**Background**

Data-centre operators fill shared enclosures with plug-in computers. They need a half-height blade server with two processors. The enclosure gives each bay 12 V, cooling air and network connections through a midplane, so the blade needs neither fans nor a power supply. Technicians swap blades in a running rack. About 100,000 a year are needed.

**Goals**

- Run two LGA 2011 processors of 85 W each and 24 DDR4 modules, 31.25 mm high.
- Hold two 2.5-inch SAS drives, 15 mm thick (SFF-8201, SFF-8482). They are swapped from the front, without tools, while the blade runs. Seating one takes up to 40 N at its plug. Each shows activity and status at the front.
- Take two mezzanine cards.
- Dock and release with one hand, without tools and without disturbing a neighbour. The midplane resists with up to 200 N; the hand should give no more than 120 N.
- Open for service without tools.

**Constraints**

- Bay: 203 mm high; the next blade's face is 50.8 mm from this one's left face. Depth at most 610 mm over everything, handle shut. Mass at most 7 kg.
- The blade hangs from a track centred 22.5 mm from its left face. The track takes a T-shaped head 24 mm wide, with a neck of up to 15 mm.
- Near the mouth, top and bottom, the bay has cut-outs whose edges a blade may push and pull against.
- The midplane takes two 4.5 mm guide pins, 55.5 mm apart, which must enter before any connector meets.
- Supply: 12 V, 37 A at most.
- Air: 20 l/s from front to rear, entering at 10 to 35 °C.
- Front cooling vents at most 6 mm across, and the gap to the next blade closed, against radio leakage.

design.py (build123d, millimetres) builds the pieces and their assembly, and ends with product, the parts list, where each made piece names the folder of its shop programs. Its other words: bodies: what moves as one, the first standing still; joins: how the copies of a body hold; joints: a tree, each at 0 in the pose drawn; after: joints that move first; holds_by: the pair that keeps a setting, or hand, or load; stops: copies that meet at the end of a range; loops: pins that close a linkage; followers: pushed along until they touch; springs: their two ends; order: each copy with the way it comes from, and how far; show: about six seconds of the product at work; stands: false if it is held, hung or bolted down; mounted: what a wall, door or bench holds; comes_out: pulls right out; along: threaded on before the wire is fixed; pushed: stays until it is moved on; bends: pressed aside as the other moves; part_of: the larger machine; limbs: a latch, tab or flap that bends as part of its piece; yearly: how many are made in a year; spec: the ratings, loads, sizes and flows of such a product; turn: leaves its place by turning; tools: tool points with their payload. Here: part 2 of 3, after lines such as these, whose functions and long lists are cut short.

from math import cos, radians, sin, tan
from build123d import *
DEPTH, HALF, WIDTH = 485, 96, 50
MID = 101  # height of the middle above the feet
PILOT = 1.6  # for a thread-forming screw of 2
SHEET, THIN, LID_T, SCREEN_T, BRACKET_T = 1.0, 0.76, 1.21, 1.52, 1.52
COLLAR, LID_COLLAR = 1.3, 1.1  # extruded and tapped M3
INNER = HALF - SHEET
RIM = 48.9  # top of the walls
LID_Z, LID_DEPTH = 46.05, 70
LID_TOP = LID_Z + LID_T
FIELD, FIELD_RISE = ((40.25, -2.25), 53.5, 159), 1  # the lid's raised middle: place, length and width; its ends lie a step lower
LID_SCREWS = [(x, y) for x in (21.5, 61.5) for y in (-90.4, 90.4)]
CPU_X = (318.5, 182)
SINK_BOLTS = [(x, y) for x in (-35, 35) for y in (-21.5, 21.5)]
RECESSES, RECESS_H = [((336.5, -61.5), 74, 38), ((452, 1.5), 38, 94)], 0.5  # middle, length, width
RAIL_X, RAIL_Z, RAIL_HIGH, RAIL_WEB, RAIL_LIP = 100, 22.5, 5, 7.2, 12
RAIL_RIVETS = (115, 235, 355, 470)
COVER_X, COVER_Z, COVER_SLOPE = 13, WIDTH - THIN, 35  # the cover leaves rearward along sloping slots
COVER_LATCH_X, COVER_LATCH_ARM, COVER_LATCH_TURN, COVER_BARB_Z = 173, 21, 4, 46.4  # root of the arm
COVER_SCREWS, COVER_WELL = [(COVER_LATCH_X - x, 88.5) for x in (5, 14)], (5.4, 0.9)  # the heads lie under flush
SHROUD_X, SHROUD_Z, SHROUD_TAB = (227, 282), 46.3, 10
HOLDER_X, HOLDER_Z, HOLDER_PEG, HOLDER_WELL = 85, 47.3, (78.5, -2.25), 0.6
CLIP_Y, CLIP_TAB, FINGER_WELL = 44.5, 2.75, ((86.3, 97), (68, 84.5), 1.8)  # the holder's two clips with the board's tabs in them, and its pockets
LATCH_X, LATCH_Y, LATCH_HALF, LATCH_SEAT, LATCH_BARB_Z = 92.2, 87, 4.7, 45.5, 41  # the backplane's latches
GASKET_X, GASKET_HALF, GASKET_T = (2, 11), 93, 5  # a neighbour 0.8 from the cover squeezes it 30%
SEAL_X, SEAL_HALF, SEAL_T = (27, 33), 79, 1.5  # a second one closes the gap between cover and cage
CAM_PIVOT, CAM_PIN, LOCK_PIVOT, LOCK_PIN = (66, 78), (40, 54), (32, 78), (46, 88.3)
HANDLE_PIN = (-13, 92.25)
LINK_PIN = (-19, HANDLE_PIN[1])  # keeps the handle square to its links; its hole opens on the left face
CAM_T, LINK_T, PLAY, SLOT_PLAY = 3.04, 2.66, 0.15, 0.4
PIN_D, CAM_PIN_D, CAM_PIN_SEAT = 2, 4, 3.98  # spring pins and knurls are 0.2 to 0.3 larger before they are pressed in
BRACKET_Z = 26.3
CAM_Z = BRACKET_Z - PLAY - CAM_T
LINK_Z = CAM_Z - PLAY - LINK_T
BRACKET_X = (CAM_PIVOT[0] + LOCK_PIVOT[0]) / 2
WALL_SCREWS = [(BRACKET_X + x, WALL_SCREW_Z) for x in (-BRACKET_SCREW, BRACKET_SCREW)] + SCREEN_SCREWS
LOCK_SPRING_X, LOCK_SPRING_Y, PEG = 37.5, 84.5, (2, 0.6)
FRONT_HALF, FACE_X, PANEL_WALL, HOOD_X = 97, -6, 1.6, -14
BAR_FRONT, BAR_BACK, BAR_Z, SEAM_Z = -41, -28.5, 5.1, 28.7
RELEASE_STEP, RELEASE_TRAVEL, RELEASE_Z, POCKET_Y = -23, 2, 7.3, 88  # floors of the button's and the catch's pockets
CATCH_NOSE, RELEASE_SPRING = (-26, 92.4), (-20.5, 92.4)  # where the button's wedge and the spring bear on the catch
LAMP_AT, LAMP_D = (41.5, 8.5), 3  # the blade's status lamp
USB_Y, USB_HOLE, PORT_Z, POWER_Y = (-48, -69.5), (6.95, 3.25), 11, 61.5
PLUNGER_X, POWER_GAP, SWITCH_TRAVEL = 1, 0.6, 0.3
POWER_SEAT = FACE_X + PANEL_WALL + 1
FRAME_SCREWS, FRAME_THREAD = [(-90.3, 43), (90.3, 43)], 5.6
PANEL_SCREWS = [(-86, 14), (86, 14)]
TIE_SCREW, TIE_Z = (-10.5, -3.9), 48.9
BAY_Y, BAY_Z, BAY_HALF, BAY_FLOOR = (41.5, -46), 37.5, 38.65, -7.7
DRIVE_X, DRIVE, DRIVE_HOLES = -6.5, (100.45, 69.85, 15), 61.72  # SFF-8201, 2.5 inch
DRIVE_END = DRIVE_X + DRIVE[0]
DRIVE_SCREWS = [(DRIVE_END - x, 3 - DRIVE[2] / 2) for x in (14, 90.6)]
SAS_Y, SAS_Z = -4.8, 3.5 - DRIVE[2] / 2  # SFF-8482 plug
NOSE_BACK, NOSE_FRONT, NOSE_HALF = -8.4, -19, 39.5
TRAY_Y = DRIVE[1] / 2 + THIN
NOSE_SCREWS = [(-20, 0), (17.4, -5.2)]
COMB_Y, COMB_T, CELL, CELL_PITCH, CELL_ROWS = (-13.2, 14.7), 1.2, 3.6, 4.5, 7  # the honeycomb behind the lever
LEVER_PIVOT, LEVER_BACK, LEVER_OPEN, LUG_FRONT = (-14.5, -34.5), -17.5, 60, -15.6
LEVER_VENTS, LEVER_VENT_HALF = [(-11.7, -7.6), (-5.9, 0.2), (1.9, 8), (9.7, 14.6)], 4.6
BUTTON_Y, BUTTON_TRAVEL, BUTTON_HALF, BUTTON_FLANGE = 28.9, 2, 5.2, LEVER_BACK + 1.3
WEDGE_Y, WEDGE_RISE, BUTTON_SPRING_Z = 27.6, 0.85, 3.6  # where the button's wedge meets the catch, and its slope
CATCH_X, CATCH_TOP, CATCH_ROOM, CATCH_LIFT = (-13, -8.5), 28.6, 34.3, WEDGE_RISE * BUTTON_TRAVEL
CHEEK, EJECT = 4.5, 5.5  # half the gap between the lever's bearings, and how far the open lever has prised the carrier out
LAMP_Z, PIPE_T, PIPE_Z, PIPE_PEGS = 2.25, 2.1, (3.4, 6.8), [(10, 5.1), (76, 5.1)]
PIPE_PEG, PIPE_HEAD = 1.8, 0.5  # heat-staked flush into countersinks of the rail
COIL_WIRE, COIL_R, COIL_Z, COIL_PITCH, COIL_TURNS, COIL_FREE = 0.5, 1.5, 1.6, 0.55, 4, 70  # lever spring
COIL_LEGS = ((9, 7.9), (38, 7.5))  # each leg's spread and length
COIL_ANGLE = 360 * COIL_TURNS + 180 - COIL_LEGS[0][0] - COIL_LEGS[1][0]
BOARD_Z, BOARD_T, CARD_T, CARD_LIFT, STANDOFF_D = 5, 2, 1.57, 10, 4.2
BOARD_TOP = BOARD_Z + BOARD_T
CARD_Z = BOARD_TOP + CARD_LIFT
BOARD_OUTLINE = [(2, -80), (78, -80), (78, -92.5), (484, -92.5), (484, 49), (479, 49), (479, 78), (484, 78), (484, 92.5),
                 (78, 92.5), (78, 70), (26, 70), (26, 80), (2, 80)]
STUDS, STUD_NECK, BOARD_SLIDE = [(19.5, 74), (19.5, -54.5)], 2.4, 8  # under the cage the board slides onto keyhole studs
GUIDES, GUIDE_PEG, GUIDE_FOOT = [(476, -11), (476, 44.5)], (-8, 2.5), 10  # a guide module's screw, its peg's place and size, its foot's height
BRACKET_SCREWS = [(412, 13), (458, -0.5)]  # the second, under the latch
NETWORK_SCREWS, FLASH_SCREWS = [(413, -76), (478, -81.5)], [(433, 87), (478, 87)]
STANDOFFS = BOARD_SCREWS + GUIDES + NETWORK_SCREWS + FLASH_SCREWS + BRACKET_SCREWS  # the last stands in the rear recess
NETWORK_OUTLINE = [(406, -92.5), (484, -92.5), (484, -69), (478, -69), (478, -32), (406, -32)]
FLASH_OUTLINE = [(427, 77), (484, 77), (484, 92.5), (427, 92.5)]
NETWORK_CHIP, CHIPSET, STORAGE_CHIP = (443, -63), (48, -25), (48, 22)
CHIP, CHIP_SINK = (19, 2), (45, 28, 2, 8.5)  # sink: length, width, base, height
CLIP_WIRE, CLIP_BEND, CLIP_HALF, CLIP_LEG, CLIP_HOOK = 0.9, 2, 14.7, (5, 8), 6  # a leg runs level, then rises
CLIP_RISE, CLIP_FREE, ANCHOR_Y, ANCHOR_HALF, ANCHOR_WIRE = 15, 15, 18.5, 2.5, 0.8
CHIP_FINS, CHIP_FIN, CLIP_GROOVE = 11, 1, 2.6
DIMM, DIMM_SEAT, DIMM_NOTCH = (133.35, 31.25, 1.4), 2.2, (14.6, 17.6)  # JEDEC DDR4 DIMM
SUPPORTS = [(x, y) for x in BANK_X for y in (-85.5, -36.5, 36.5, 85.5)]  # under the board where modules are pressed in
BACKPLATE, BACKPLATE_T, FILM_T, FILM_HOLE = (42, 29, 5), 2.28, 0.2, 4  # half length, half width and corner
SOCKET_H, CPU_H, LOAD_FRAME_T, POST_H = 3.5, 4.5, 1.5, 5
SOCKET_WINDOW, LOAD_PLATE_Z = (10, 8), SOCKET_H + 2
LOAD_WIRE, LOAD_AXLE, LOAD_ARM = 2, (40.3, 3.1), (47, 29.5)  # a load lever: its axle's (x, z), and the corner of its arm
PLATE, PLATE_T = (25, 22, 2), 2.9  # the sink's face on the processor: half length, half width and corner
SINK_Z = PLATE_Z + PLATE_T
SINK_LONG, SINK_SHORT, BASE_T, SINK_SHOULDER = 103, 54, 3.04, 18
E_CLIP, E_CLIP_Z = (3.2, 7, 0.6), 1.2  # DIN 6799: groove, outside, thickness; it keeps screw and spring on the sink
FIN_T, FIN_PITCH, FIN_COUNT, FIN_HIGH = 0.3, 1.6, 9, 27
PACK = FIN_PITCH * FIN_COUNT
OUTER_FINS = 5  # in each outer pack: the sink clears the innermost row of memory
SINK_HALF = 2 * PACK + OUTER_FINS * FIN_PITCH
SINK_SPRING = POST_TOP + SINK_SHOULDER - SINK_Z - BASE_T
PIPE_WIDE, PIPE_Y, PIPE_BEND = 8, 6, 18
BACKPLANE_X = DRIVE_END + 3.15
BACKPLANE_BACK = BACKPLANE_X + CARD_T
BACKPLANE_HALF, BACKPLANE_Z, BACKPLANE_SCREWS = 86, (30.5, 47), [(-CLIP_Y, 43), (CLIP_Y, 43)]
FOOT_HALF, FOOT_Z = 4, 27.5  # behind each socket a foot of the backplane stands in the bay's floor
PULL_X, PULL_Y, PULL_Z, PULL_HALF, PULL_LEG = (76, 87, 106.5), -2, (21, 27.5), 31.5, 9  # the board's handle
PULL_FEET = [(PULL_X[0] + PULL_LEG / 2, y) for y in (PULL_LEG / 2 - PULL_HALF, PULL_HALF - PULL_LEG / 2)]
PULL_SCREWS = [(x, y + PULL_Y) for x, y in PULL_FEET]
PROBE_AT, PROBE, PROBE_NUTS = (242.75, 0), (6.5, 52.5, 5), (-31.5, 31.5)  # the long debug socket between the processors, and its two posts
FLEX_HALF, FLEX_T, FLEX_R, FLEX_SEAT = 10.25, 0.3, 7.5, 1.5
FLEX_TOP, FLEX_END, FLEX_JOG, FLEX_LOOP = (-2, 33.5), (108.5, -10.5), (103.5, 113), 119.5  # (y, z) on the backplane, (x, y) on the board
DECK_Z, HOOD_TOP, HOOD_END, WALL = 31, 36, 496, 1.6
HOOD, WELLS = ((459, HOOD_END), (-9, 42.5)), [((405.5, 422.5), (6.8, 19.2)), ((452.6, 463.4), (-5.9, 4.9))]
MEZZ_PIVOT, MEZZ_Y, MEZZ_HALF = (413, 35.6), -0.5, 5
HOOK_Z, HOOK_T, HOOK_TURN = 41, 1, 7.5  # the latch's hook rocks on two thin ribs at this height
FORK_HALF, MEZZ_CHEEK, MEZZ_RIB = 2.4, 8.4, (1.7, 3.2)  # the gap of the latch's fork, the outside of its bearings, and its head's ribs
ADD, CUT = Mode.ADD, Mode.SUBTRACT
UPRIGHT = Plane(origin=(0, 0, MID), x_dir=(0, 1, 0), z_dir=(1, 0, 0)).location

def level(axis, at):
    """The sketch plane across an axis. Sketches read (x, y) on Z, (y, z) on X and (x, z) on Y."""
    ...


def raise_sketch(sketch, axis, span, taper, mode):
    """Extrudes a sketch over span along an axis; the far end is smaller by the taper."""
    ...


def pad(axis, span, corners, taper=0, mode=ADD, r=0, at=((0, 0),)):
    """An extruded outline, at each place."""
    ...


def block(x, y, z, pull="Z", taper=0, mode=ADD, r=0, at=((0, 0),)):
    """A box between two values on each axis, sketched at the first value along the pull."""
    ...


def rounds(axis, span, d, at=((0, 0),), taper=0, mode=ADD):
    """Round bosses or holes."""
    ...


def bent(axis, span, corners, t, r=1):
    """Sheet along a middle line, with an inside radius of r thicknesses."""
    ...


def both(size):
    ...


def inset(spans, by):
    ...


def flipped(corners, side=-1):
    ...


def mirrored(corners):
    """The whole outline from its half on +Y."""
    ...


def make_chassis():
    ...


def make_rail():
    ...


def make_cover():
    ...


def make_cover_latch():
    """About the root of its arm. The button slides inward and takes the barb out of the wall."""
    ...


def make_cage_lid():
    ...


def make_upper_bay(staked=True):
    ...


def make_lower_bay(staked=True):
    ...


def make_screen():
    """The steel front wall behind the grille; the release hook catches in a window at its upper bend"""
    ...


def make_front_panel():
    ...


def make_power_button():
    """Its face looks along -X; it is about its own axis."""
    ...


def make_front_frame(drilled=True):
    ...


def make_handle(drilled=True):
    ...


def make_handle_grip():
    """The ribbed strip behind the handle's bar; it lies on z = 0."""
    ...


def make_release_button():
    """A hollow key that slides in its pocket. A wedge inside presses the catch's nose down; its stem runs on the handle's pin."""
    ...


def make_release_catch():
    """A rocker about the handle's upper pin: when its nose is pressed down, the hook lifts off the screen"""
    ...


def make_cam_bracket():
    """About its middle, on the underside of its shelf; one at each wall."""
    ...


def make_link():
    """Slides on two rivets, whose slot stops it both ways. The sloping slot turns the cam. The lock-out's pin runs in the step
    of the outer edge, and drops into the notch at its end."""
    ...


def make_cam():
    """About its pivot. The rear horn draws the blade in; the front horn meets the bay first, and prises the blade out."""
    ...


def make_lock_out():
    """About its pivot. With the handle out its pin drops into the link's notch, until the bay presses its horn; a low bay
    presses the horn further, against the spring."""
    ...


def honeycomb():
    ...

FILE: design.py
def make_carrier_nose():
    x, y = LEVER_PIVOT
    back, front, half = NOSE_BACK, LEVER_BACK + 0.1, DRIVE[2] / 2
    stop = radians(LEVER_OPEN)
    knee = y - (2.85 - (x - front) * cos(stop)) / sin(stop)
    lug = lambda u: (u, y + (x - LUG_FRONT) / sin(stop) - (u - x) / tan(stop))  # on the open lug's rear face
    cells = honeycomb()
    with BuildPart() as nose:
        # Two cheeks for the lever, thick at its pin, and tied by the bar that its lug stops on
        block((back, front), (-NOSE_HALF, 21), both(half), "X", 0.6)
        for span in ((y + 5.5, COMB_Y[0] - 1), (COMB_Y[1] + 0.9, 20.5)):
            block((front, back), span, both(5.85), "X", 0.6, CUT)
        block((back, front + COMB_T), COMB_Y, both(6.4), "X", 0.6, CUT)
        raise_sketch(cells, "X", (front, front + COMB_T), 3, CUT)
        block((front, back), (-NOSE_HALF - 1, y + 7), both(CHEEK + 0.1), "X", 0.6, CUT)
        pad("Z", both(CHEEK + 0.5), [lug(back), lug(back - 1.9), (back - 1.9, y + 1.9), (back, y + 2)])
        pad("Z", both(half), [(front, knee + 0.9), (front + 0.8, knee - 0.8 / tan(stop)), (front + 8, knee - 8 / tan(stop)), (front, knee - 8)], mode=CUT)
        rounds("Z", both(half), PIN_D, [LEVER_PIVOT], mode=CUT)
        block((back, -13), both(0.7), both(6.5), "X", 0.6, at=NOSE_SCREWS[:1])
        rounds("X", (back, -15), 4.2, NOSE_SCREWS, 0.6)
        rounds("X", (back, -15), PILOT, NOSE_SCREWS, mode=CUT)
        # The head, with button, catch and lamps
        block((back, NOSE_FRONT), (19.8, NOSE_HALF), both(half), "X", 0.6)
        block((NOSE_FRONT, NOSE_FRONT - 0.6), (35, NOSE_HALF - 0.1), both(half - 0.1), "X", 15)
        block((back, front), both(CATCH_ROOM + 0.03 - BUTTON_Y), both(BUTTON_HALF + 0.33), "X", 0.6, CUT, at=[(BUTTON_Y, 0)])
        block((back, CATCH_X[0] - 0.15), (19, 24), both(3.2), "X", 0.6, CUT)
        block((front, NOSE_FRONT), both(5.3), both(4.3), "X", mode=CUT, r=1, at=[(BUTTON_Y, 0)])
        block((back, NOSE_FRONT - 0.6), (TRAY_Y - 0.2, TRAY_Y + PIPE_T + 0.2), both(1.7), "X", 0.6, CUT, at=[(0, z) for z in both(LAMP_Z)])
    return nose.part


def lever_vents():
    """What the slide forms: the vents, and the recess for the drive's label."""
    with BuildPart() as vents:
        for span in LEVER_VENTS:
            block((-21, LEVER_BACK), span, both(LEVER_VENT_HALF), "X", r=0.5)
        block((-21, -20.4), (-33, -14.4), both(6.2), "X", 10)
    return vents.part


def make_carrier_lever():
    """Shutting, its lug pulls on the back of the frame's bar; opening, its heel pushes on the front and draws the drive's plug."""
    (x, y), back, vents = LEVER_PIVOT, LEVER_BACK, lever_vents()
    side = [(back, y - 4), (-20.4, y - 5.1), (-20.4, y - 0.5), (-20.7, y), (-20.7, -13.4), (-19.5, -12), (-19.5, 14.8), (-22.5, 17.3), (-22.5, 19.4),
            (back, 19.4)]
    deep, knuckle = CHEEK - 0.2, COIL_Z - 0.4  # the spring lies on the knuckle
    with BuildPart() as lever:
        for s, high in ((-1, deep), (1, knuckle)):
            pad("Z", (0, s * 7.2), side, 0.6)
            rounds("Z", (0, s * high), 5.6, [LEVER_PIVOT], 0.6)
            block((back - 0.5, x), (y - 2, y + 2.6), (0, s * high), taper=0.6)
            block((LUG_FRONT, 2 * x - LUG_FRONT), (y - 2.2, y - 8), (0, s * deep), taper=0.6, r=0.5)
        add(vents, mode=CUT)
        pad("Z", both(2.5), [(back - 0.5, 15.8), (-8.8, 15.8), (-8.8, 18.2), (-9.8, 19.2), (-10.4, 19.2), (-10.4, 17.6), (back - 0.5, 17.6)])
        rounds("Z", both(CHEEK), 2.1, [LEVER_PIVOT], mode=CUT)
    return lever.part


def make_carrier_button():
    """Four posts guide it and stop it on the tray; its wedge lifts the catch."""
    front, flange, tip, half = LEVER_BACK + 0.1, BUTTON_FLANGE, CATCH_X[0] + 0.8, BUTTON_HALF
    wedge = [(x, WEDGE_Y - BUTTON_Y - WEDGE_RISE * (x - CATCH_X[0])) for x in (flange, tip)]
    with BuildPart() as button:
        block((front, -19.8), both(half - 0.05), both(4.1), "X", r=1)
        block((front, flange), both(half), both(half + 0.1), "X")
        for s in (-1, 1):
            for t in (-1, 1):
                block((flange, NOSE_BACK - BUTTON_TRAVEL), (s * 2, s * half), (t * 3.2, t * (half + 0.1)), "X", 0.6)
        pad("Z", both(1.2), [*wedge, (tip, -2.9), (flange, -3)])
        rounds("X", (flange, flange + 2.5), 2.2, [(0, BUTTON_SPRING_Z)])
        rounds("X", (-19.8, -20.2), 6.4)
        rounds("X", (-20.2, -18.4), 4.4, taper=25, mode=CUT)
    return button.part


def make_carrier_catch():
    front, back = CATCH_X
    with BuildPart() as catch:
        pad("Z", both(2.95), [(front, 20), (-11.1, 18), (-10.55, 18), (-10.55, 19.7), (back, 19.7), (back, 23), (front, 23)])
        pad("Z", both(1.6), [(back, 23), (back, CATCH_TOP), (front, CATCH_TOP), (front, WEDGE_Y), (front + 3, WEDGE_Y - 3 * WEDGE_RISE), (front + 3, 23)])
        rounds("Y", (CATCH_TOP, CATCH_TOP + 2.5), 2, [((front + back) / 2, 0)])
    return catch.part


def make_light_pipe(staked=True):
    """Two pipes on one moulding, from the backplane's lamps to the nose; it lies on the rail at y = 0."""
    end = BACKPLANE_X - 1.4
    with BuildPart() as pipe:
        for front, rear in zip(both(LAMP_Z), PIPE_Z):
            line = [(NOSE_FRONT - 0.6, front, 1.45), (NOSE_BACK, front, 1.45), (5, rear, 1.1), (end, rear, 1.1)]
            pad("Y", (0, PIPE_T), [(x, z - w) for x, z, w in line] + [(x, z + w) for x, z, w in line[::-1]])
        block(both(1.5), (0, PIPE_T), both(1.2), "Y", at=PIPE_PEGS)
        if staked:
            rounds("Y", (0, -THIN), PIPE_PEG, PIPE_PEGS)
            rounds("Y", (-THIN, PIPE_HEAD - THIN), PIPE_PEG + 2 * PIPE_HEAD, PIPE_PEGS, 45)
        else:
            rounds("Y", (0, -1.35), PIPE_PEG - 0.2, PIPE_PEGS)
    return pipe.part


def lever_spring_legs():
    """Where each leg leaves the coil, and its tip."""
    legs = []
    for (spread, long), s, z in zip(COIL_LEGS, (-1, 1), (COIL_Z, COIL_Z + COIL_PITCH * COIL_ANGLE / 360)):
        a = radians(spread)
        root = Vector(s * COIL_R * cos(a), -COIL_R * sin(a), z)
        legs.append((root, root + Vector(s * sin(a), cos(a)) * long))
    return legs


def make_lever_spring():
    legs = lever_spring_legs()
    span = (legs[0][0].Z - COIL_WIRE / 2, legs[1][0].Z + COIL_WIRE / 2)
    with BuildPart() as spring:
        rounds("Z", span, 2 * COIL_R + COIL_WIRE)
        rounds("Z", span, 2 * COIL_R - COIL_WIRE, mode=CUT)
        for root, tip in legs:
            with BuildSketch(Plane(root, z_dir=tip - root)):
                Circle(COIL_WIRE / 2 - 0.005)
            extrude(amount=(tip - root).length)
    return spring.part


# ---- Boards and their holders ----

def make_board(outline, t, holes):
    with BuildPart() as board:
        pad("Z", (0, t), outline, r=1)
        for d, at in holes:
            rounds("Z", (0, t), d, at, mode=CUT)
    return board.part


CLIP_TOP = CHIP[1] + CHIP_SINK[2] + CLIP_WIRE / 2
CLIP_KNEE = Vector(-CLIP_LEG[0], CLIP_HALF, CLIP_TOP)
CLIP_END = CLIP_KNEE + Vector(-CLIP_LEG[1], 0, 0).rotate(Axis.Y, CLIP_RISE)


def anchors(*chips):
    return [(x + s * CLIP_END.X, y + s * ANCHOR_Y) for x, y in chips for s in (1, -1)]


def anchor_feet(*chips):
    return [(x + u, y) for x, y in anchors(*chips) for u in both(ANCHOR_HALF)]


CPU_BOLTS = [(c + x, y) for c in CPU_X for x, y in SINK_BOLTS]
BACKPLANE_FOOT = [(-FOOT_HALF, BACKPLANE_Z[0]), (-FOOT_HALF, FOOT_Z), (FOOT_HALF, FOOT_Z), (FOOT_HALF, BACKPLANE_Z[0])]
BACKPLANE_TAB = [(CLIP_TAB, BACKPLANE_Z[1]), (CLIP_TAB, RIM + 0.15), (-CLIP_TAB, RIM + 0.15), (-CLIP_TAB, BACKPLANE_Z[1])]
BACKPLANE_OUTLINE = [(-BACKPLANE_HALF, BACKPLANE_Z[1]), (-BACKPLANE_HALF, BACKPLANE_Z[0]), *[(x - y - SAS_Y, z) for y in BAY_Y for x, z in BACKPLANE_FOOT],
                     (BACKPLANE_HALF, BACKPLANE_Z[0]), (BACKPLANE_HALF, BACKPLANE_Z[1]),
                     *[(x + y, z) for y in (CLIP_Y, -CLIP_Y) for x, z in BACKPLANE_TAB]]  # as seen from the front: x is -Y

def make_system_board():
    """Screwed straight to the chassis, with no tray of its own"""
    (peg, d), slot = GUIDE_PEG, STUD_NECK / 2 + 0.1
    holes = [(3.2, STANDOFFS + CPU_BOLTS + PULL_SCREWS), (1.1, anchor_feet(CHIPSET, STORAGE_CHIP)), (d + 0.1, [(x + peg, y) for x, y in GUIDES])]
    bare = make_board(BOARD_OUTLINE, BOARD_T, holes)
    with BuildPart() as board:
        add(bare)
        rounds("Z", (0, BOARD_T), STANDOFF_D + 0.6, [(x - BOARD_SLIDE, y) for x, y in STUDS], mode=CUT)
        block((-BOARD_SLIDE, slot + 0.3), both(slot), (0, BOARD_T), mode=CUT, r=1, at=STUDS)
    return board.part


def make_network_card():
    return make_board(NETWORK_OUTLINE, CARD_T, [(3.2, NETWORK_SCREWS), (1.1, anchor_feet(NETWORK_CHIP))])


def make_flash_card():
    return make_board(FLASH_OUTLINE, CARD_T, [(3.2, FLASH_SCREWS)])


def make_backplane():
    return make_board(BACKPLANE_OUTLINE, CARD_T, [(2.2, [(-y, z) for y, z in BACKPLANE_SCREWS])])


def make_backplane_holder():
    """A bar with a finger pocket near each end. Two clips reach over the backplane, take its tabs and carry the bosses that it is
    screwed to. The peg enters the cage lid, and a latch hangs under each end."""
    under, top, (x, y), (well_x, well_y, deep) = HOLDER_Z, HOLDER_Z + WALL, HOLDER_PEG, FINGER_WELL
    screws, clips = [(LATCH_X, v) for v in both(LATCH_Y)], [(0, v) for v in both(CLIP_Y)]
    with BuildPart() as holder:
        block((HOLDER_X, BACKPLANE_X - 0.1), both(LATCH_Y + 3.4), (under, top), r=1)
        block((HOLDER_X, BACKPLANE_BACK + 0.3), (-25.5, 17), (under, top))
        block((x - 3.5, HOLDER_X + 2), (y - 3.5, y + 3.5), (under, top), r=1.5)
        rounds("Z", (under, under - 2.8), 4, [HOLDER_PEG], 2)
        rounds("Z", (top, under - 2.8), 2, [HOLDER_PEG], mode=CUT)
        for span in (well_y, [-v for v in well_y[::-1]]):
            block(well_x, span, (under, top - deep - 1.15))
            block(*inset((well_x, span), 1.3), (top, top - deep), taper=5, mode=CUT, r=1)
        block((HOLDER_X, BACKPLANE_BACK + 2.4), both(CLIP_TAB + 3), (under, top), r=1, at=clips)
        block((BACKPLANE_X - 0.2, BACKPLANE_BACK), both(CLIP_TAB + 0.7), (under, top), mode=CUT, at=clips)
        for high, taper in ((top, 0), (BACKPLANE_SCREWS[0][1] - 2.2, 0.5)):
            block((BACKPLANE_BACK, BACKPLANE_BACK + 4.4), both(2.2), (under, high), taper=taper, at=clips)
        rounds("X", (BACKPLANE_BACK, BACKPLANE_BACK + 5), PILOT, BACKPLANE_SCREWS, mode=CUT)
        rounds("Z", (top, top - HOLDER_WELL), 4.6, screws, mode=CUT)
        rounds("Z", (under, top), 2.2, screws, mode=CUT)
    return holder.part


def make_board_handle():
    """A flanged plate on two legs, by which the system board is drawn off its studs and lifted out; about its middle in Y."""
    (foot, leg, rear), (plate, flange), t, h = PULL_X, PULL_Z, LID_T, LID_T / 2
    with BuildPart() as handle:
        bent("Y", both(PULL_HALF), [(foot, BOARD_TOP + h), (leg, BOARD_TOP + h), (leg, plate + h), (rear - h, plate + h), (rear - h, flange)], t)
        block((foot - 2, leg + 3.5), both(PULL_HALF - PULL_LEG), (0, flange), mode=CUT, r=1)
        rounds("Z", (BOARD_TOP + t, BOARD_TOP + t + LID_COLLAR), 3 + t, PULL_FEET)
        rounds("Z", (BOARD_TOP, plate), 3, PULL_FEET, mode=CUT)
    return handle.part


def make_backplane_latch():
    """A hairpin, about the middle of its width. Pressing its tab inward takes the barb out of the wall."""
    inner, outer, barb, low, t = LATCH_Y + 2.2, INNER - 0.3, LATCH_BARB_Z, 30, 1.4
    side = [(LATCH_Y - 2.2, HOLDER_Z), (LATCH_Y - 2.2, barb), (inner - t, barb), (inner - t, low + 1.5), (inner, low), (outer - t, low), (outer, low + 1.5),
            (outer, barb - 3), (INNER + 0.75, barb - 0.6), (INNER + 0.75, barb), (outer, barb), (outer, LATCH_SEAT), (HALF, LATCH_SEAT), (HALF, RIM),
            (outer - t, RIM), (outer - t, low + 2.2), (outer - t - 0.8, low + t), (inner + 0.8, low + t), (inner, low + 2.2), (inner, HOLDER_Z)]
    with BuildPart() as latch:
        for way in both(LATCH_HALF):
            pad("X", (0, way), side, 0.5)
        rounds("Z", (HOLDER_Z, barb + 0.6), PILOT, [(0, LATCH_Y)], mode=CUT)
    return latch.part


def make_shroud():
    """The underside of its roof is z = 0."""
    (front, rear), bridge = SHROUD_X, (247.5, 266)
    half = [(bridge[0], 46), (front, 64), (front, HALF), (front + SHROUD_TAB, HALF), (front + SHROUD_TAB, INNER - 0.3),
            (rear - SHROUD_TAB, INNER - 0.3), (rear - SHROUD_TAB, HALF), (rear, HALF), (rear, 46), (bridge[1], 46)]
    with BuildPart() as shroud:
        pad("Z", (0, WALL), mirrored(half))
        block(bridge, both(90), (WALL, COVER_Z - SHROUD_Z - 0.1), taper=30)
        block((bridge[0] + 2, bridge[1] - 2), both(88), (0, 1.2), taper=30, mode=CUT)
        for s in (-1, 1):
            block((bridge[0] + 0.2, bridge[0] + 1.6), (s * 45, s * 93), (0, -12), taper=0.6)
            with BuildSketch(Plane.XY):
                with Locations((259, s * 21)):
                    SlotOverall(13, 6.4, rotation=90)
                    with Locations((0, -s * 2)):
                        SlotOverall(14, 3.4, rotation=90, mode=CUT)
            extrude(amount=4, mode=CUT)
    return shroud.part


def make_mezzanine_bracket():
    deck, top, (x, z) = DECK_Z, DECK_Z + WALL, MEZZ_PIVOT
    with BuildPart() as bracket:
        pad("Z", (deck, top), [(407, -24), (422.5, -24), (422.5, 28.5), (455, 28.5), (455, -28.5), (451, -28.5), (451, -36), (461, -36), (461, -28),
                               (471.5, -28), (471.5, -8), (460, -8), (460, 36), (409, 36), (409, -6), (407, -6)], r=0.8)
        block((408, x + 2.5), both(FORK_HALF), (deck, top), mode=CUT, at=[(0, MEZZ_Y)])
        # The hood over the midplane connector, on a wall
        block(*HOOD, (deck, HOOD_TOP), taper=1, r=1.5)
        block(*inset(HOOD, WALL), (deck, HOOD_TOP - WALL), taper=1, mode=CUT)
        block((HOOD_END - 2, HOOD_END), both(MEZZ_HALF + 0.4), (deck, HOOD_TOP - WALL), taper=0.6, mode=CUT, at=[(0.1, MEZZ_Y)])
        rounds("Z", (HOOD_TOP, HOOD_TOP - 0.4), 26, [(478, 22)], mode=CUT)
        block((459, 459 + WALL), (-27, 35), (deck, BOARD_TOP), taper=0.6)
        # The ribbed block over the power connector
        block((455.5, 460.5), (-28, -8), (top, top + 1.2))
        block((460, 471.5), both(0.55), (top, top + 2.8), at=[(0, y) for y in (-26, -21, -16)])
        block(both(0.55), (-28, -8.5), (top, top + 2.8), at=[(464.5, 0), (469.5, 0)])
        # The side support: a wall with two pads, and a ledge on two gussets
        block((425, 460), (40, 40 + WALL), (deck, top))
        block((425, 453), (40, 40 + WALL), (deck, BOARD_TOP), taper=0.6)
        block(both(3), (35, 41), (deck, top), at=[(434, 0), (457, 0)])
        block(both(5.5), (41, 43.8), (deck, top), r=0.8, at=[(430.5, 0), (443.5, 0)])
        block((452.5, 478), (41, 46.5), (deck, top), r=0.8)
        for u in (463, 472):
            pad("X", (u - 0.6, u + 0.6), [(42, top), (46, top), (46, top + 0.5), (42, top + 2.9)])
        rounds("Z", (top, top + 1.5), 2.2, [(456.5, 43.8)])
        # Screw wells, and the latch's bearings
        for well, high in zip(WELLS, (top, HOOD_TOP)):
            block(*well, (deck, high), r=2, taper=0.6)
            block(*well, (deck, BOARD_TOP), taper=0.6, r=2)
            block(*inset(well, WALL - 0.05), (HOOD_TOP, BOARD_TOP + WALL), taper=0.6, mode=CUT, r=1)
        rounds("Z", (BOARD_TOP, deck), 3.3, BRACKET_SCREWS, mode=CUT)
        for s in (-1, 1):
            block(both(3), (s * (MEZZ_HALF + 0.2), s * MEZZ_CHEEK), (top, z + 3), taper=0.6, at=[(x, MEZZ_Y)])
        rounds("Y", (MEZZ_Y - MEZZ_CHEEK, MEZZ_Y + MEZZ_CHEEK), PIN_D, [MEZZ_PIVOT], mode=CUT)
    return bracket.part


def mezzanine_latch_side():
    """Heights about the pin, and the underside from the fork up the ramp to the head."""
    x, z = MEZZ_PIVOT
    end, under, web = HOOD_END - x + 0.2, HOOD_TOP - z + 0.05, HOOK_Z - z - HOOK_T / 2
    return end, HOOD_TOP - WALL - z - 0.3, [(DECK_Z + WALL - z, under), (end - 21, under), (end - 16, web), (end - 6.7, web)]


def make_mezzanine_latch():
    """About the pins of its fork. It holds the mezzanine cards down, and hooks under the hood's roof, above the midplane connector.
    Pushing its tab forward rocks the hook free; the fork's heels stand on the deck when it is upright."""
    end, hook, line = mezzanine_latch_side()
    (heel, under), ramp, knee, (head, web) = line
    tab = RIM - 0.3 - MEZZ_PIVOT[1]
    with BuildPart() as latch:
        pad("Y", both(MEZZ_HALF), [*line, (head, web + WALL), (knee[0] - 0.7, web + WALL), (ramp[0] - 0.8, under + 2), (heel, under + 2)])
        pad("Y", both(MEZZ_HALF), [(-2.4, under), (-2.4, -0.8), (-1, -2.4), (1, -2.4), (2.4, -0.8), (2.4, under)])
        block((heel, 2.5), both(FORK_HALF), (-3, 3), mode=CUT)
        block((3, 6), both(MEZZ_HALF), (under + 2, under + 3.2), taper=5)
        block(both(0.5), both(MEZZ_HALF - 0.5), (under + 2, under + 2.5), at=[(34.5 + 2.2 * k, 0) for k in range(4)])
        # The head: two lugs, and two ribs that run on past a window to the tab
        block((head - 4.5, head), both(8.3), (web, web + WALL), r=1.5)
        block((head - 2, head), both(MEZZ_RIB[0]), (web, web + WALL), mode=CUT)
        for s in (-1, 1):
            pad("Y", [s * y for y in MEZZ_RIB], [(ramp[0] - 5, under + 1), (ramp[0], under + 1), (knee[0], web + 0.5), (head, web), (end + 0.5, web),
                                                 (end + 0.5, web + HOOK_T), (head, web + HOOK_T), (head, web + 2.6), (knee[0] - 1, web + 2.6), (ramp[0] - 5, under + 2)])
        block((end, end + 2.2), both(6), (web, tab), taper=0.6, r=0.5)
        block((end, end + 1.7), both(MEZZ_RIB[1]), (web, hook - 2.6), taper=0.6)
        pad("Y", both(MEZZ_RIB[0] - 0.2), [(end + 0.5, hook), (end - 0.9, hook), (end - 0.9, hook - 0.6), (end + 0.2, hook - 2.6), (end + 0.5, hook - 2.6)])
        rounds("Y", both(MEZZ_HALF), 2.2, mode=CUT)
    return latch.part


def dimm_outline():
    """Length along x, height along y, with the end notches and the key."""
    x, (low, high) = DIMM[0] / 2, DIMM_NOTCH
    end = [(x, 0), (x, low), (x - 2, low), (x - 2, high), (x, high), (x, DIMM[1])]
    return [*end, *[(-u, v) for u, v in end[::-1]], (4.8, 0), (4.8, 4), (6.4, 4), (6.4, 0)]


def make_memory_blank():
    t, top = DIMM[2] / 2, DIMM[1]
    with BuildPart() as blank:
        pad("Z", both(t), dimm_outline())
        for s in (-1, 1):
            for x, wide in (((-14, 14), 2.3), ((-63.5, -13), 3.65), ((13, 63.5), 3.65)):
                block(x, (top - 1.4, top), (s * t, s * wide), taper=1)
            block(both(0.6), (5, top - 1), (s * t, s * 3.65), taper=1, at=[(-40, 0), (40, 0)])
    return blank.part


# ---- Heat sinks ----

def make_backplate():
    """Backs the whole socket from under the board; the four posts screw into it"""
    long, wide, r = BACKPLATE
    with BuildPart() as plate:
        block(both(long), both(wide), (0, BACKPLATE_T), r=r)
        rounds("Z", (0, BACKPLATE_T), 3, SINK_BOLTS, mode=CUT)
        rounds("Z", (0, BACKPLATE_T), 5, mode=CUT)  # for the die's pilot
    return plate.part


def make_backplate_film():
    """Keeps the plate off the board's vias"""
    long, wide, r = BACKPLATE
    with BuildPart() as film:
        block(both(long), both(wide), (0, FILM_T), r=r)
        rounds("Z", (0, FILM_T), FILM_HOLE, SINK_BOLTS, mode=CUT)
    return film.part


def make_sink_plate():
    """Soldered under base and pipes, and then cut flat."""
    long, wide, r = PLATE
    with BuildPart() as plate:
        block(both(long), both(wide), (0, PLATE_T), r=r)
    return plate.part


def heat_pipe_outline(gap=0):
    bend = SINK_LONG / 2 - 20.5
    with BuildSketch() as pipe:
        with BuildLine():
            Line((-22, -PIPE_Y), (bend, -PIPE_Y))
            arc = JernArc((bend, -PIPE_Y), (1, 0), PIPE_BEND, -90)
            Line(arc @ 1, arc @ 1 + (0, -9))
        trace(line_width=PIPE_WIDE + 2 * gap)
    return pipe.sketch


def make_heat_pipe():
    with BuildPart() as pipe:
        extrude(heat_pipe_outline(), BASE_T, (0, 0, 1))
    return pipe.part


def make_sink_base():
    slot = heat_pipe_outline(0.05)
    with BuildPart() as base:
        block(both(SINK_LONG / 2 - 0.5), both(SINK_HALF), (0, BASE_T), r=2)
        for turn in (0, 180):
            extrude(slot.rotate(Axis.Z, turn), BASE_T, (0, 0, 1), mode=CUT)
        rounds("Z", (0, BASE_T), 5.4, SINK_BOLTS, mode=CUT)
    return base.part


def make_fin_pack(long, count=FIN_COUNT):
    """Zipped fins: length along x, height along y, stacked along z."""
    with BuildPart() as pack:
        block(both(long / 2), (0, FIN_HIGH), (0, count * FIN_PITCH))
        block(both(long / 2), (FIN_T, FIN_HIGH - FIN_T), (FIN_T, FIN_PITCH), "X", mode=CUT, at=[(0, k * FIN_PITCH) for k in range(count)])
    return pack.part


def make_long_fins():
    return make_fin_pack(SINK_LONG)


def make_short_fins():
    return make_fin_pack(SINK_SHORT)


def make_outer_fins():
    return make_fin_pack(SINK_LONG, OUTER_FINS)


def chip_sink_section():
    _, wide, base, high = CHIP_SINK
    pitch = (wide - CHIP_FIN) / (CHIP_FINS - 1)
    fins = [(k * pitch - wide / 2 + y, z) for k in range(CHIP_FINS) for y, z in ((0, base), (0, high), (CHIP_FIN, high), (CHIP_FIN, base))]
    return [(-wide / 2, 0), *fins[1:-1], (wide / 2, 0)]


def make_chip_sink():
    long, wide, base, high = CHIP_SINK
    with BuildPart() as sink:
        pad("X", both(long / 2), chip_sink_section())
        block(both(CLIP_GROOVE / 2), both(wide), (base, high), mode=CUT)
    return sink.part


def clip_corners():
    half = [CLIP_END + (0, CLIP_HOOK), CLIP_END, CLIP_KNEE, Vector(0, CLIP_HALF, CLIP_TOP)]
    return half + [p.rotate(Axis.Z, 180) for p in half[::-1]]


def wire(corners, d, r):
    with BuildLine() as line:
        FilletPolyline(*corners, radius=r)
    with BuildSketch(Plane(corners[0], z_dir=Vector(corners[1]) - corners[0])) as section:
        Circle(d / 2)
    add(Solid.sweep(section.sketch.face(), line.wire()))


def make_sink_clip():
    """A torsion spring in the sink's groove, whose legs are pressed down and hooked under two anchors. The board's top is z = 0."""
    with BuildPart() as clip:
        wire(clip_corners(), CLIP_WIRE, CLIP_BEND)
    return clip.part


SPRINGS = {  # wire, outside diameter, active coils, free length, fitted length
    "Sink spring": (1.2, 8.5, 3.75, 15, SINK_SPRING),
    "Release spring": (0.35, 3, 3.5, 5.9, RELEASE_SPRING[1] - POCKET_Y),
    "Lock-out spring": (0.4, 3, 9, 13.4, INNER - LOCK_SPRING_Y),
    "Catch spring": (0.3, 3, 6, 8.7, CATCH_ROOM - CATCH_TOP),
    "Button spring": (0.25, 3, 6, 11, NOSE_BACK - BUTTON_FLANGE),
    "Power spring": (0.4, 6.4, 2, 6.6, -POWER_SEAT),
}


def make_spring(name):
    d, outer, _, _, fitted = SPRINGS[name]
    with BuildPart() as spring:
        rounds("Z", (0, fitted), outer)
        rounds("Z", (0, fitted), outer - 2 * d, mode=CUT)
    return spring.part


# ---- Bought parts ----

def make_screw(d, long, head, high, shoulder=None):
    """Cross-recessed; the head's underside, or the end of the shoulder, is z = 0."""
    lift = shoulder[1] if shoulder else 0
    with BuildPart() as screw:
        rounds("Z", (lift, lift + high), head)
        fillet(screw.edges().sort_by(Axis.Z)[-1], 0.45 * high)
        rounds("Z", (0, -long), d)
        if shoulder:
            rounds("Z", (0, lift), shoulder[0])
            groove = (E_CLIP_Z, E_CLIP_Z + E_CLIP[2] + 0.05)
            rounds("Z", groove, shoulder[0], mode=CUT)
            rounds("Z", groove, E_CLIP[0])
        for x, y in ((0.25 * head, 0.06 * head), (0.06 * head, 0.25 * head)):
            block(both(x), both(y), (lift + high, lift + 0.35 * high), mode=CUT)
    return screw.part


def make_e_clip():
    groove, outer, t = E_CLIP
    with BuildPart() as clip:
        rounds("Z", (0, t), outer)
        rounds("Z", (0, t), groove, mode=CUT)
        block((0, outer), both(0.42 * groove), (0, t), mode=CUT)
    return clip.part


def make_pin(d, long):
    with BuildPart() as pin:
        rounds("Z", (0, long), d)
        chamfer(pin.edges().filter_by(GeomType.CIRCLE), 0.1 * d)
    return pin.part


def make_rail_rivet():
    with BuildPart() as rivet:
        rounds("Z", (0, -2 * SHEET), 3)
        for z, way in ((0, 1.8), (-2 * SHEET, -1.8)):
            rounds("Z", (z, z + way), 5.2, taper=40)
    return rivet.part


def make_standoff(high):
    with BuildPart() as standoff:
        rounds("Z", (0, high), STANDOFF_D)
        rounds("Z", (0, high), 3, mode=CUT)
    return standoff.part


def make_stud():
    """Clinched like a standoff; the board's keyhole slides under its head."""
    head = BOARD_TOP + 0.15
    with BuildPart() as stud:
        rounds("Z", (0, BOARD_Z), STANDOFF_D)
        rounds("Z", (BOARD_Z, head), STUD_NECK)
        rounds("Z", (head, head + 1), STANDOFF_D, taper=20)
    return stud.part


def make_support():
    with BuildPart() as support:
        rounds("Z", (SHEET, BOARD_Z), 6)
    return support.part


def make_anchor():
    top = CLIP_END.Z + (CLIP_WIRE + ANCHOR_WIRE) / 2
    with BuildPart() as anchor:
        wire([(-ANCHOR_HALF, 0, -2.4), (-ANCHOR_HALF, 0, top), (ANCHOR_HALF, 0, top), (ANCHOR_HALF, 0, -2.4)], ANCHOR_WIRE, 1.5)
    return anchor.part


def make_gasket(x, half, t):
    with BuildPart() as gasket:
        block(x, both(half), (0, t), "Y", r=t / 5)
    return gasket.part


def make_lamp_pipe():
    """Pressed into the panel, whose face is z = 0."""
    with BuildPart() as pipe:
        rounds("Z", (0, -8), LAMP_D)
        rounds("Z", (0, 0.4), LAMP_D + 0.6, taper=30)
    return pipe.part


def make_post(high):
    with BuildPart() as post:
        with BuildSketch():
            RegularPolygon(5.5 / 2, 6, major_radius=False)
        extrude(amount=high)
        rounds("Z", (0, -6), 3)
        rounds("Z", (high, high - min(high - 1.5, 6)), 3, mode=CUT)
    return post.part

def make_drive():
    """SFF-8201 case and holes; its SFF-8482 plug is a plain tongue"""
    with BuildPart() as drive:
        block((DRIVE_X, DRIVE_END), both(DRIVE[1] / 2), both(DRIVE[2] / 2), r=1.5)
        block((DRIVE_END, DRIVE_END - 5), (SAS_Y - 22.5, SAS_Y + 22.5), (SAS_Z - 3.5, SAS_Z + 3.5), "X", 12, CUT)
        block((DRIVE_END - 5, DRIVE_END - 0.5), (SAS_Y - 16.7, SAS_Y + 16.7), (SAS_Z - 0.6, SAS_Z + 0.6), "X")
        for s in (-1, 1):
            rounds("Y", (s * DRIVE[1] / 2, s * (DRIVE[1] / 2 - 4)), 3, DRIVE_SCREWS, mode=CUT)
            rounds("Z", (-DRIVE[2] / 2, 5 - DRIVE[2] / 2), 3, [(x, s * DRIVE_HOLES / 2) for x, _ in DRIVE_SCREWS], mode=CUT)
    return drive.part


def make_drive_socket():
    """SFF-8482 receptacle, standing on z = 0."""
    high = BACKPLANE_X - DRIVE_END + 5
    with BuildPart() as socket:
        block(both(21.2), both(2.2), (0, high - 1.2))
        block(both(21.2), both(2.2), (high - 1.2, high), taper=35)
        block(both(16.9), both(0.7), (high, high - 5), mode=CUT)
    return socket.part


def make_drive_lamp():
    """Surface-mount lamp behind a light pipe, standing on z = 0."""
    with BuildPart() as lamp:
        block(both(1), both(0.625), (0, 0.8))
    return lamp.part


def make_memory_slot():
    """DDR4 socket, 288 contacts, with both end latches shut."""
    x, barb = DIMM[0] / 2, DIMM_SEAT + DIMM_NOTCH[0] + 0.05
    latch = [(x + 0.3, 6), (x + 0.3, barb), (x - 0.7, barb), (x - 0.7, barb + 0.8), (x + 0.3, barb + 2.8), (x + 0.3, 21), (71, 21), (71, 19.4),
             (x + 1.8, 19), (x + 1.8, 6)]
    with BuildPart() as slot:
        block(both(71), both(3.25), (0, 6))
        for s in (-1, 1):
            block((s * 64, s * (x - 0.2)), both(3.25), (6, 13))
            pad("Y", both(2.4), [(s * u, z) for u, z in latch])
        block(both(x + 0.1), both(DIMM[2] / 2 + 0.05), (DIMM_SEAT, 13), mode=CUT)
        block((5, 6.2), both(1), (DIMM_SEAT, 6))
    return slot.part


def make_memory_module():
    with BuildPart() as module:
        pad("Z", both(DIMM[2] / 2), dimm_outline())
        block(both(4.5), both(5.5), both(DIMM[2] / 2 + 1.1), at=[(12.8 * k, 18) for k in range(-4, 5)])
    return module.part


def make_processor_socket():
    with BuildPart() as socket:
        block(both(29.2), both(25.5), (0, SOCKET_H + 1))
        block(both(26.35), both(22.6), (SOCKET_H, SOCKET_H + 1), mode=CUT)
        block(*map(both, SOCKET_WINDOW), (0, SOCKET_H), mode=CUT)
    return socket.part


def make_processor():
    """LGA 2011 package, 52.5 x 45."""
    with BuildPart() as cpu:
        block(both(26.25), both(22.5), (0, 2))
        block(both(21), both(19), (2, CPU_H), r=2)
    return cpu.part


def make_load_frame():
    """The socket's steel frame: at each end two knuckles for a lever, and at each side a hook that keeps one shut."""
    (x, z), y = LOAD_AXLE, LOAD_ARM[1]
    with BuildPart() as frame:
        block(both(x + 1.8), both(28), (0, LOAD_FRAME_T), r=2)
        block(both(29.5), both(25.8), (0, LOAD_FRAME_T), mode=CUT)
        pad("Z", (0, LOAD_FRAME_T), [(u * s, v * s) for s in (1, -1) for u, v in ((29, -15), (36, -11), (36, 11), (29, 15))], mode=CUT)
        for s in (-1, 1):
            for span in ((17, 23), (-23, -17)):
                rounds("Y", span, LOAD_WIRE + 1.6, [(s * x, z)])
                rounds("Y", span, LOAD_WIRE, [(s * x, z)], mode=CUT)
            pad("X", (s * 30, s * 35), [(s * v, w) for v, w in ((27, 1), (y - 1.1, 1), (y - 1.1, z + LOAD_WIRE / 2), (y + 1.5, z + LOAD_WIRE / 2),
                                                               (y + 1.5, z + 2.1), (27, z + 2.1))])
        rounds("Z", (0, LOAD_FRAME_T), 3.3, SINK_BOLTS, mode=CUT)
    return frame.part


def make_load_plate():
    """It lies on the rim of the processor, with a tongue under each lever's crank."""
    quarters = lambda corners: mirrored(corners + [(-x, y) for x, y in corners[::-1]])
    z = (LOAD_PLATE_Z, LOAD_PLATE_Z + 1.2)
    with BuildPart() as plate:
        pad("Z", z, quarters([(35, 8.5), (30, 11.5), (30, 26.9)]), r=0.8)
        for s in (-1, 1):
            block(both(27), (s * 25.9, s * 26.9), (LOAD_FRAME_T, z[0]))
        pad("Z", z, quarters([(23.5, 6.5), (21.5, 8), (21.5, 22), (5.5, 22), (4, 19.4)]), mode=CUT, r=0.9)
    return plate.part


def make_load_lever():
    (x, z), (end, y), top = LOAD_AXLE, LOAD_ARM, LOAD_PLATE_Z + 1.2 + LOAD_WIRE / 2
    crank = [(-x, -14.5, z), (-33.5, -11, top), (-33.5, 11, top), (-x, 14.5, z)]
    with BuildPart() as lever:
        wire([(-x, -24, z), *crank, (-x, y, z), (end, y, z), (end, y - 14, z)], LOAD_WIRE, 2.5)
    return lever.part


def make_chip():
    with BuildPart() as chip:
        block(both(CHIP[0] / 2), both(CHIP[0] / 2), (0, CHIP[1]))
    return chip.part


def make_flex_cable():
    """It leaves the backplane level, steps aside, and loops back to the board."""
    (y0, z), (x, y), h = FLEX_TOP, FLEX_END, FLEX_T / 2
    middle, low = [(BACKPLANE_BACK + FLEX_SEAT, y0), (FLEX_JOG[0], y0), (FLEX_JOG[1], y), (FLEX_LOOP, y)], z - 2 * FLEX_R
    with BuildPart() as cable:
        pad("Z", (z - h, z + h), [(u, v - FLEX_HALF) for u, v in middle] + [(u, v + FLEX_HALF) for u, v in middle[::-1]])
        with BuildSketch(level("Y", y)):
            with BuildLine():
                JernArc((FLEX_LOOP, z), (1, 0), FLEX_R, -180)
                FilletPolyline((FLEX_LOOP, low), (x, low), (x, BOARD_TOP + FLEX_SEAT), radius=4)
            trace(line_width=FLEX_T)
        extrude(amount=FLEX_HALF, both=True)
    return cable.part


def make_flex_socket():
    """Upright, with its locking bar shut; the cable's width lies along x."""
    with BuildPart() as socket:
        block(both(12.5), both(2.3), (0, 4.5))
        block(both(FLEX_HALF + 0.05), both(FLEX_T / 2), (FLEX_SEAT, 4.5), mode=CUT)
    return socket.part


def make_card_socket():
    with BuildPart() as socket:
        block(both(11), both(3), (0, 6))
        block(both(9.55), both(1.55), (2, 6), mode=CUT)
    return socket.part


def make_debug_socket():
    wide, long, high = PROBE
    with BuildPart() as socket:
        block(both(wide / 2), both(long / 2), (0, high), r=0.5)
        block(both(wide / 2 - 0.9), both(long / 2 - 1), (high, 1.5), mode=CUT)
        block(both(0.8), both(long / 2 - 2.2), (1.5, high - 0.5))
    return socket.part


def make_debug_post():
    with BuildPart() as post:
        rounds("Z", (0, PROBE[2]), 4.5)
        rounds("Z", (0.5, PROBE[2]), 2.5, mode=CUT)
    return post.part


def make_card_plug():
    """Hangs under its card, whose underside is z = 0."""
    with BuildPart() as plug:
        block(both(11), both(3), (0, 6 - CARD_LIFT))
        block(both(9.5), both(1.5), (0, 2.5 - CARD_LIFT))
    return plug.part


def make_mezzanine_socket():
    with BuildPart() as socket:
        block(both(14), both(12.5), (0, 15))
        block(both(0.45), both(11), (13, 15), mode=CUT, at=[(3.2 * k - 11.2, 0) for k in range(8)])
    return socket.part


def make_signal_connector():
    with BuildPart() as connector:
        block(both(15), both(22.5), (0, 23))
        block((15, 9), both(0.6), (2, 21), "X", mode=CUT, at=[(3 * k, 0) for k in range(-6, 7)])
    return connector.part


def make_power_connector():
    with BuildPart() as connector:
        block(both(12), both(6), (0, 14))
        block((12, 2), both(0.9), (2, 12), "X", mode=CUT, at=[(-2.8, 0), (2.8, 0)])
    return connector.part


def make_guide_pin():
    """Right-angle guide module, about the screw that holds it to a standoff; its point leads the contacts by 10."""
    peg, d = GUIDE_PEG
    with BuildPart() as guide:
        block((-10, 9), both(3.4), (0, GUIDE_FOOT))
        block((4, 9), both(3.4), (0, 18))
        rounds("X", (9, 27), 4.5, [(0, 13)])
        rounds("X", (27, 32), 4.5, [(0, 13)], 20)
        rounds("Z", (0, -BOARD_T), d, [(peg, 0)])
        rounds("Z", (0, GUIDE_FOOT), 3.2, mode=CUT)
    return guide.part


def make_usb_socket():
    """Type A, for a plug of 12 x 4.5; its mouth is x = 0, its middle z = 0."""
    with BuildPart() as socket:
        block((0, 14), both(6.55), both(2.85), "X", r=0.5)
        block((7.5, 14), both(6.55), (BOARD_TOP - PORT_Z, 0))
        block((0, 9), both(6.25), both(2.55), "X", mode=CUT)
        block((0.5, 9), both(5.55), (0.1, 1.9), "X")
    return socket.part


def make_switch():
    """Right-angle tactile switch, about its plunger."""
    with BuildPart() as switch:
        block((2.5, 6), both(3.7), (BOARD_TOP - PORT_Z, 3.2))
        rounds("X", (2.5, 3.8), 3.7, mode=CUT)
    return switch.part


def make_switch_plunger():
    with BuildPart() as plunger:
        rounds("X", (PLUNGER_X, 3.5), 3.5)
    return plunger.part


def on(x=0, y=0, z=0, way=(0, 0, 1), along=None):
    """A place in the upright blade, from bench coordinates: the piece's z points along way."""
    return UPRIGHT * Plane((x, y, z), x_dir=along or ((0, 1, 0) if way[0] else (1, 0, 0)), z_dir=way).location


def at(x, y, z):
    return [z, x, y + MID]


def way(x, y, z):
    return [z, x, y]


if __name__ == "__main__":
    NORTH, SOUTH, DOWN, AFT, FORE = (0, 1, 0), (0, -1, 0), (0, 0, -1), (1, 0, 0), (-1, 0, 0)
    bays = [on(0, y, BAY_Z) for y in BAY_Y]
    in_bay = lambda x=0, y=0, z=0, to=(0, 0, 1): [on(x, c + y, BAY_Z + z, to) for c in BAY_Y]
    flat_pair = lambda x, y, z, t: [on(x, y, z), on(x, -y, z + t, DOWN)]
    backplane = on(BACKPLANE_BACK, 0, 0, FORE, SOUTH)
    chips = [(*NETWORK_CHIP, CARD_Z + CARD_T), (*CHIPSET, BOARD_TOP), (*STORAGE_CHIP, BOARD_TOP)]
    packs = lambda cpu, rows: [on(CPU_X[cpu], k * PACK, SINK_Z + BASE_T, SOUTH) for k in rows]
    holder_screws = [on(LATCH_X, y, HOLDER_Z + WALL - HOLDER_WELL) for y in both(LATCH_Y)]
    copies = lambda piece, places: [place * piece for place in places]
    wafer, tapping, pan = make_screw(3, 4, 5.5, 0.8), make_screw(2, 6, 4, 0.8), make_screw(3, 6, 5.6, 2.4)
    chip, long_fins, short_fins, outer_fins = make_chip(), make_long_fins(), make_short_fins(), make_outer_fins()
    assembly = Compound(children=[
        on() * make_chassis(),  # Chassis-1
        *copies(make_standoff(BOARD_Z), [on(*p) for p in STANDOFFS[:-1]]),  # Standoff
        on(*STANDOFFS[-1], RECESS_H) * make_standoff(BOARD_Z - RECESS_H),  # Short standoff-1
        *copies(make_stud(), [on(*p) for p in STUDS]),  # Board stud
        *copies(make_support(), [on(*p) for p in SUPPORTS]),  # Board support
        on(RAIL_X, HALF, RAIL_Z) * make_rail(),  # Rail-1
        *copies(make_rail_rivet(), [on(x, HALF + SHEET, RAIL_Z, NORTH) for x in RAIL_RIVETS]),  # Rail rivet
        on() * make_cover(),  # Cover-1
        on(COVER_LATCH_X) * make_cover_latch(),  # Cover latch-1
        *copies(tapping, [on(*p, WIDTH - COVER_WELL[1]) for p in COVER_SCREWS]),  # Latch screw
        on(z=LID_Z) * make_cage_lid(),  # Cage lid-1
        bays[0] * make_upper_bay(),  # Upper bay-1
        bays[1] * make_lower_bay(),  # Lower bay-1
        *copies(wafer, [on(*p, LID_TOP + SHEET) for p in LID_SCREWS]),  # Cage screw
        on(z=LID_TOP) * make_gasket(GASKET_X, GASKET_HALF, GASKET_T),  # Gasket-1
        on(0, FIELD[0][1], COVER_Z - SEAL_T) * make_gasket(SEAL_X, SEAL_HALF, SEAL_T),  # Cover gasket-1
        on() * make_screen(),  # Screen-1
        *copies(wafer, [on(x, s * HALF, z, (0, s, 0)) for s in (1, -1) for x, z in WALL_SCREWS]),  # Wall screw
        on() * make_front_panel(),  # Front panel-1
        on(FACE_X, *LAMP_AT, FORE) * make_lamp_pipe(),  # Lamp pipe-1
        *copies(tapping, [on(SCREEN_T, *p, AFT) for p in PANEL_SCREWS] + [on(*TIE_SCREW, TIE_Z)]),  # Panel screw
        on() * make_front_frame(),  # Front frame-1
        *copies(make_screw(2.5, 12, 5, 2.1), [on(SCREEN_T, *p, AFT) for p in FRAME_SCREWS]),  # Frame screw
        on(0, POWER_Y, PORT_Z) * make_power_button(),  # Power button-1
        on(POWER_SEAT, POWER_Y, PORT_Z, AFT) * make_spring("Power spring"),  # Power spring-1
        on() * make_handle(),  # Handle-1
        on(BAR_BACK - 0.03, 0, 3.2, (cos(radians(1)), 0, sin(radians(1))), (sin(radians(1)), 0, -cos(radians(1)))) * make_handle_grip(),  # Handle grip-1
        *copies(make_pin(PIN_D, 26), [on(*p, 0.5) for p in (HANDLE_PIN, *flipped([HANDLE_PIN]))]),  # Handle pin
        *copies(make_pin(PIN_D, 14), [on(*p, SEAM_Z - 14.5) for p in (LINK_PIN, *flipped([LINK_PIN]))]),  # Link pin
        on() * make_release_button(),  # Release button-1
        on() * make_release_catch(),  # Release catch-1
        on(RELEASE_SPRING[0], POCKET_Y, RELEASE_Z, NORTH) * make_spring("Release spring"),  # Release spring-1
        *copies(make_cam_bracket(), [on(BRACKET_X, 0, BRACKET_Z, along=a) for a in (AFT, FORE)]),  # Cam bracket
        *copies(make_link(), flat_pair(0, 0, LINK_Z, LINK_T)),  # Link
        *copies(make_cam(), flat_pair(*CAM_PIVOT, CAM_Z, CAM_T)),  # Cam
        on(*LOCK_PIVOT, CAM_Z) * make_lock_out(),  # Lock-out-1
        *copies(make_pin(CAM_PIN_D, 6), [on(*p, CAM_Z + CAM_T, DOWN) for p in (CAM_PIN, *flipped([CAM_PIN]), LOCK_PIN)]),  # Cam pin
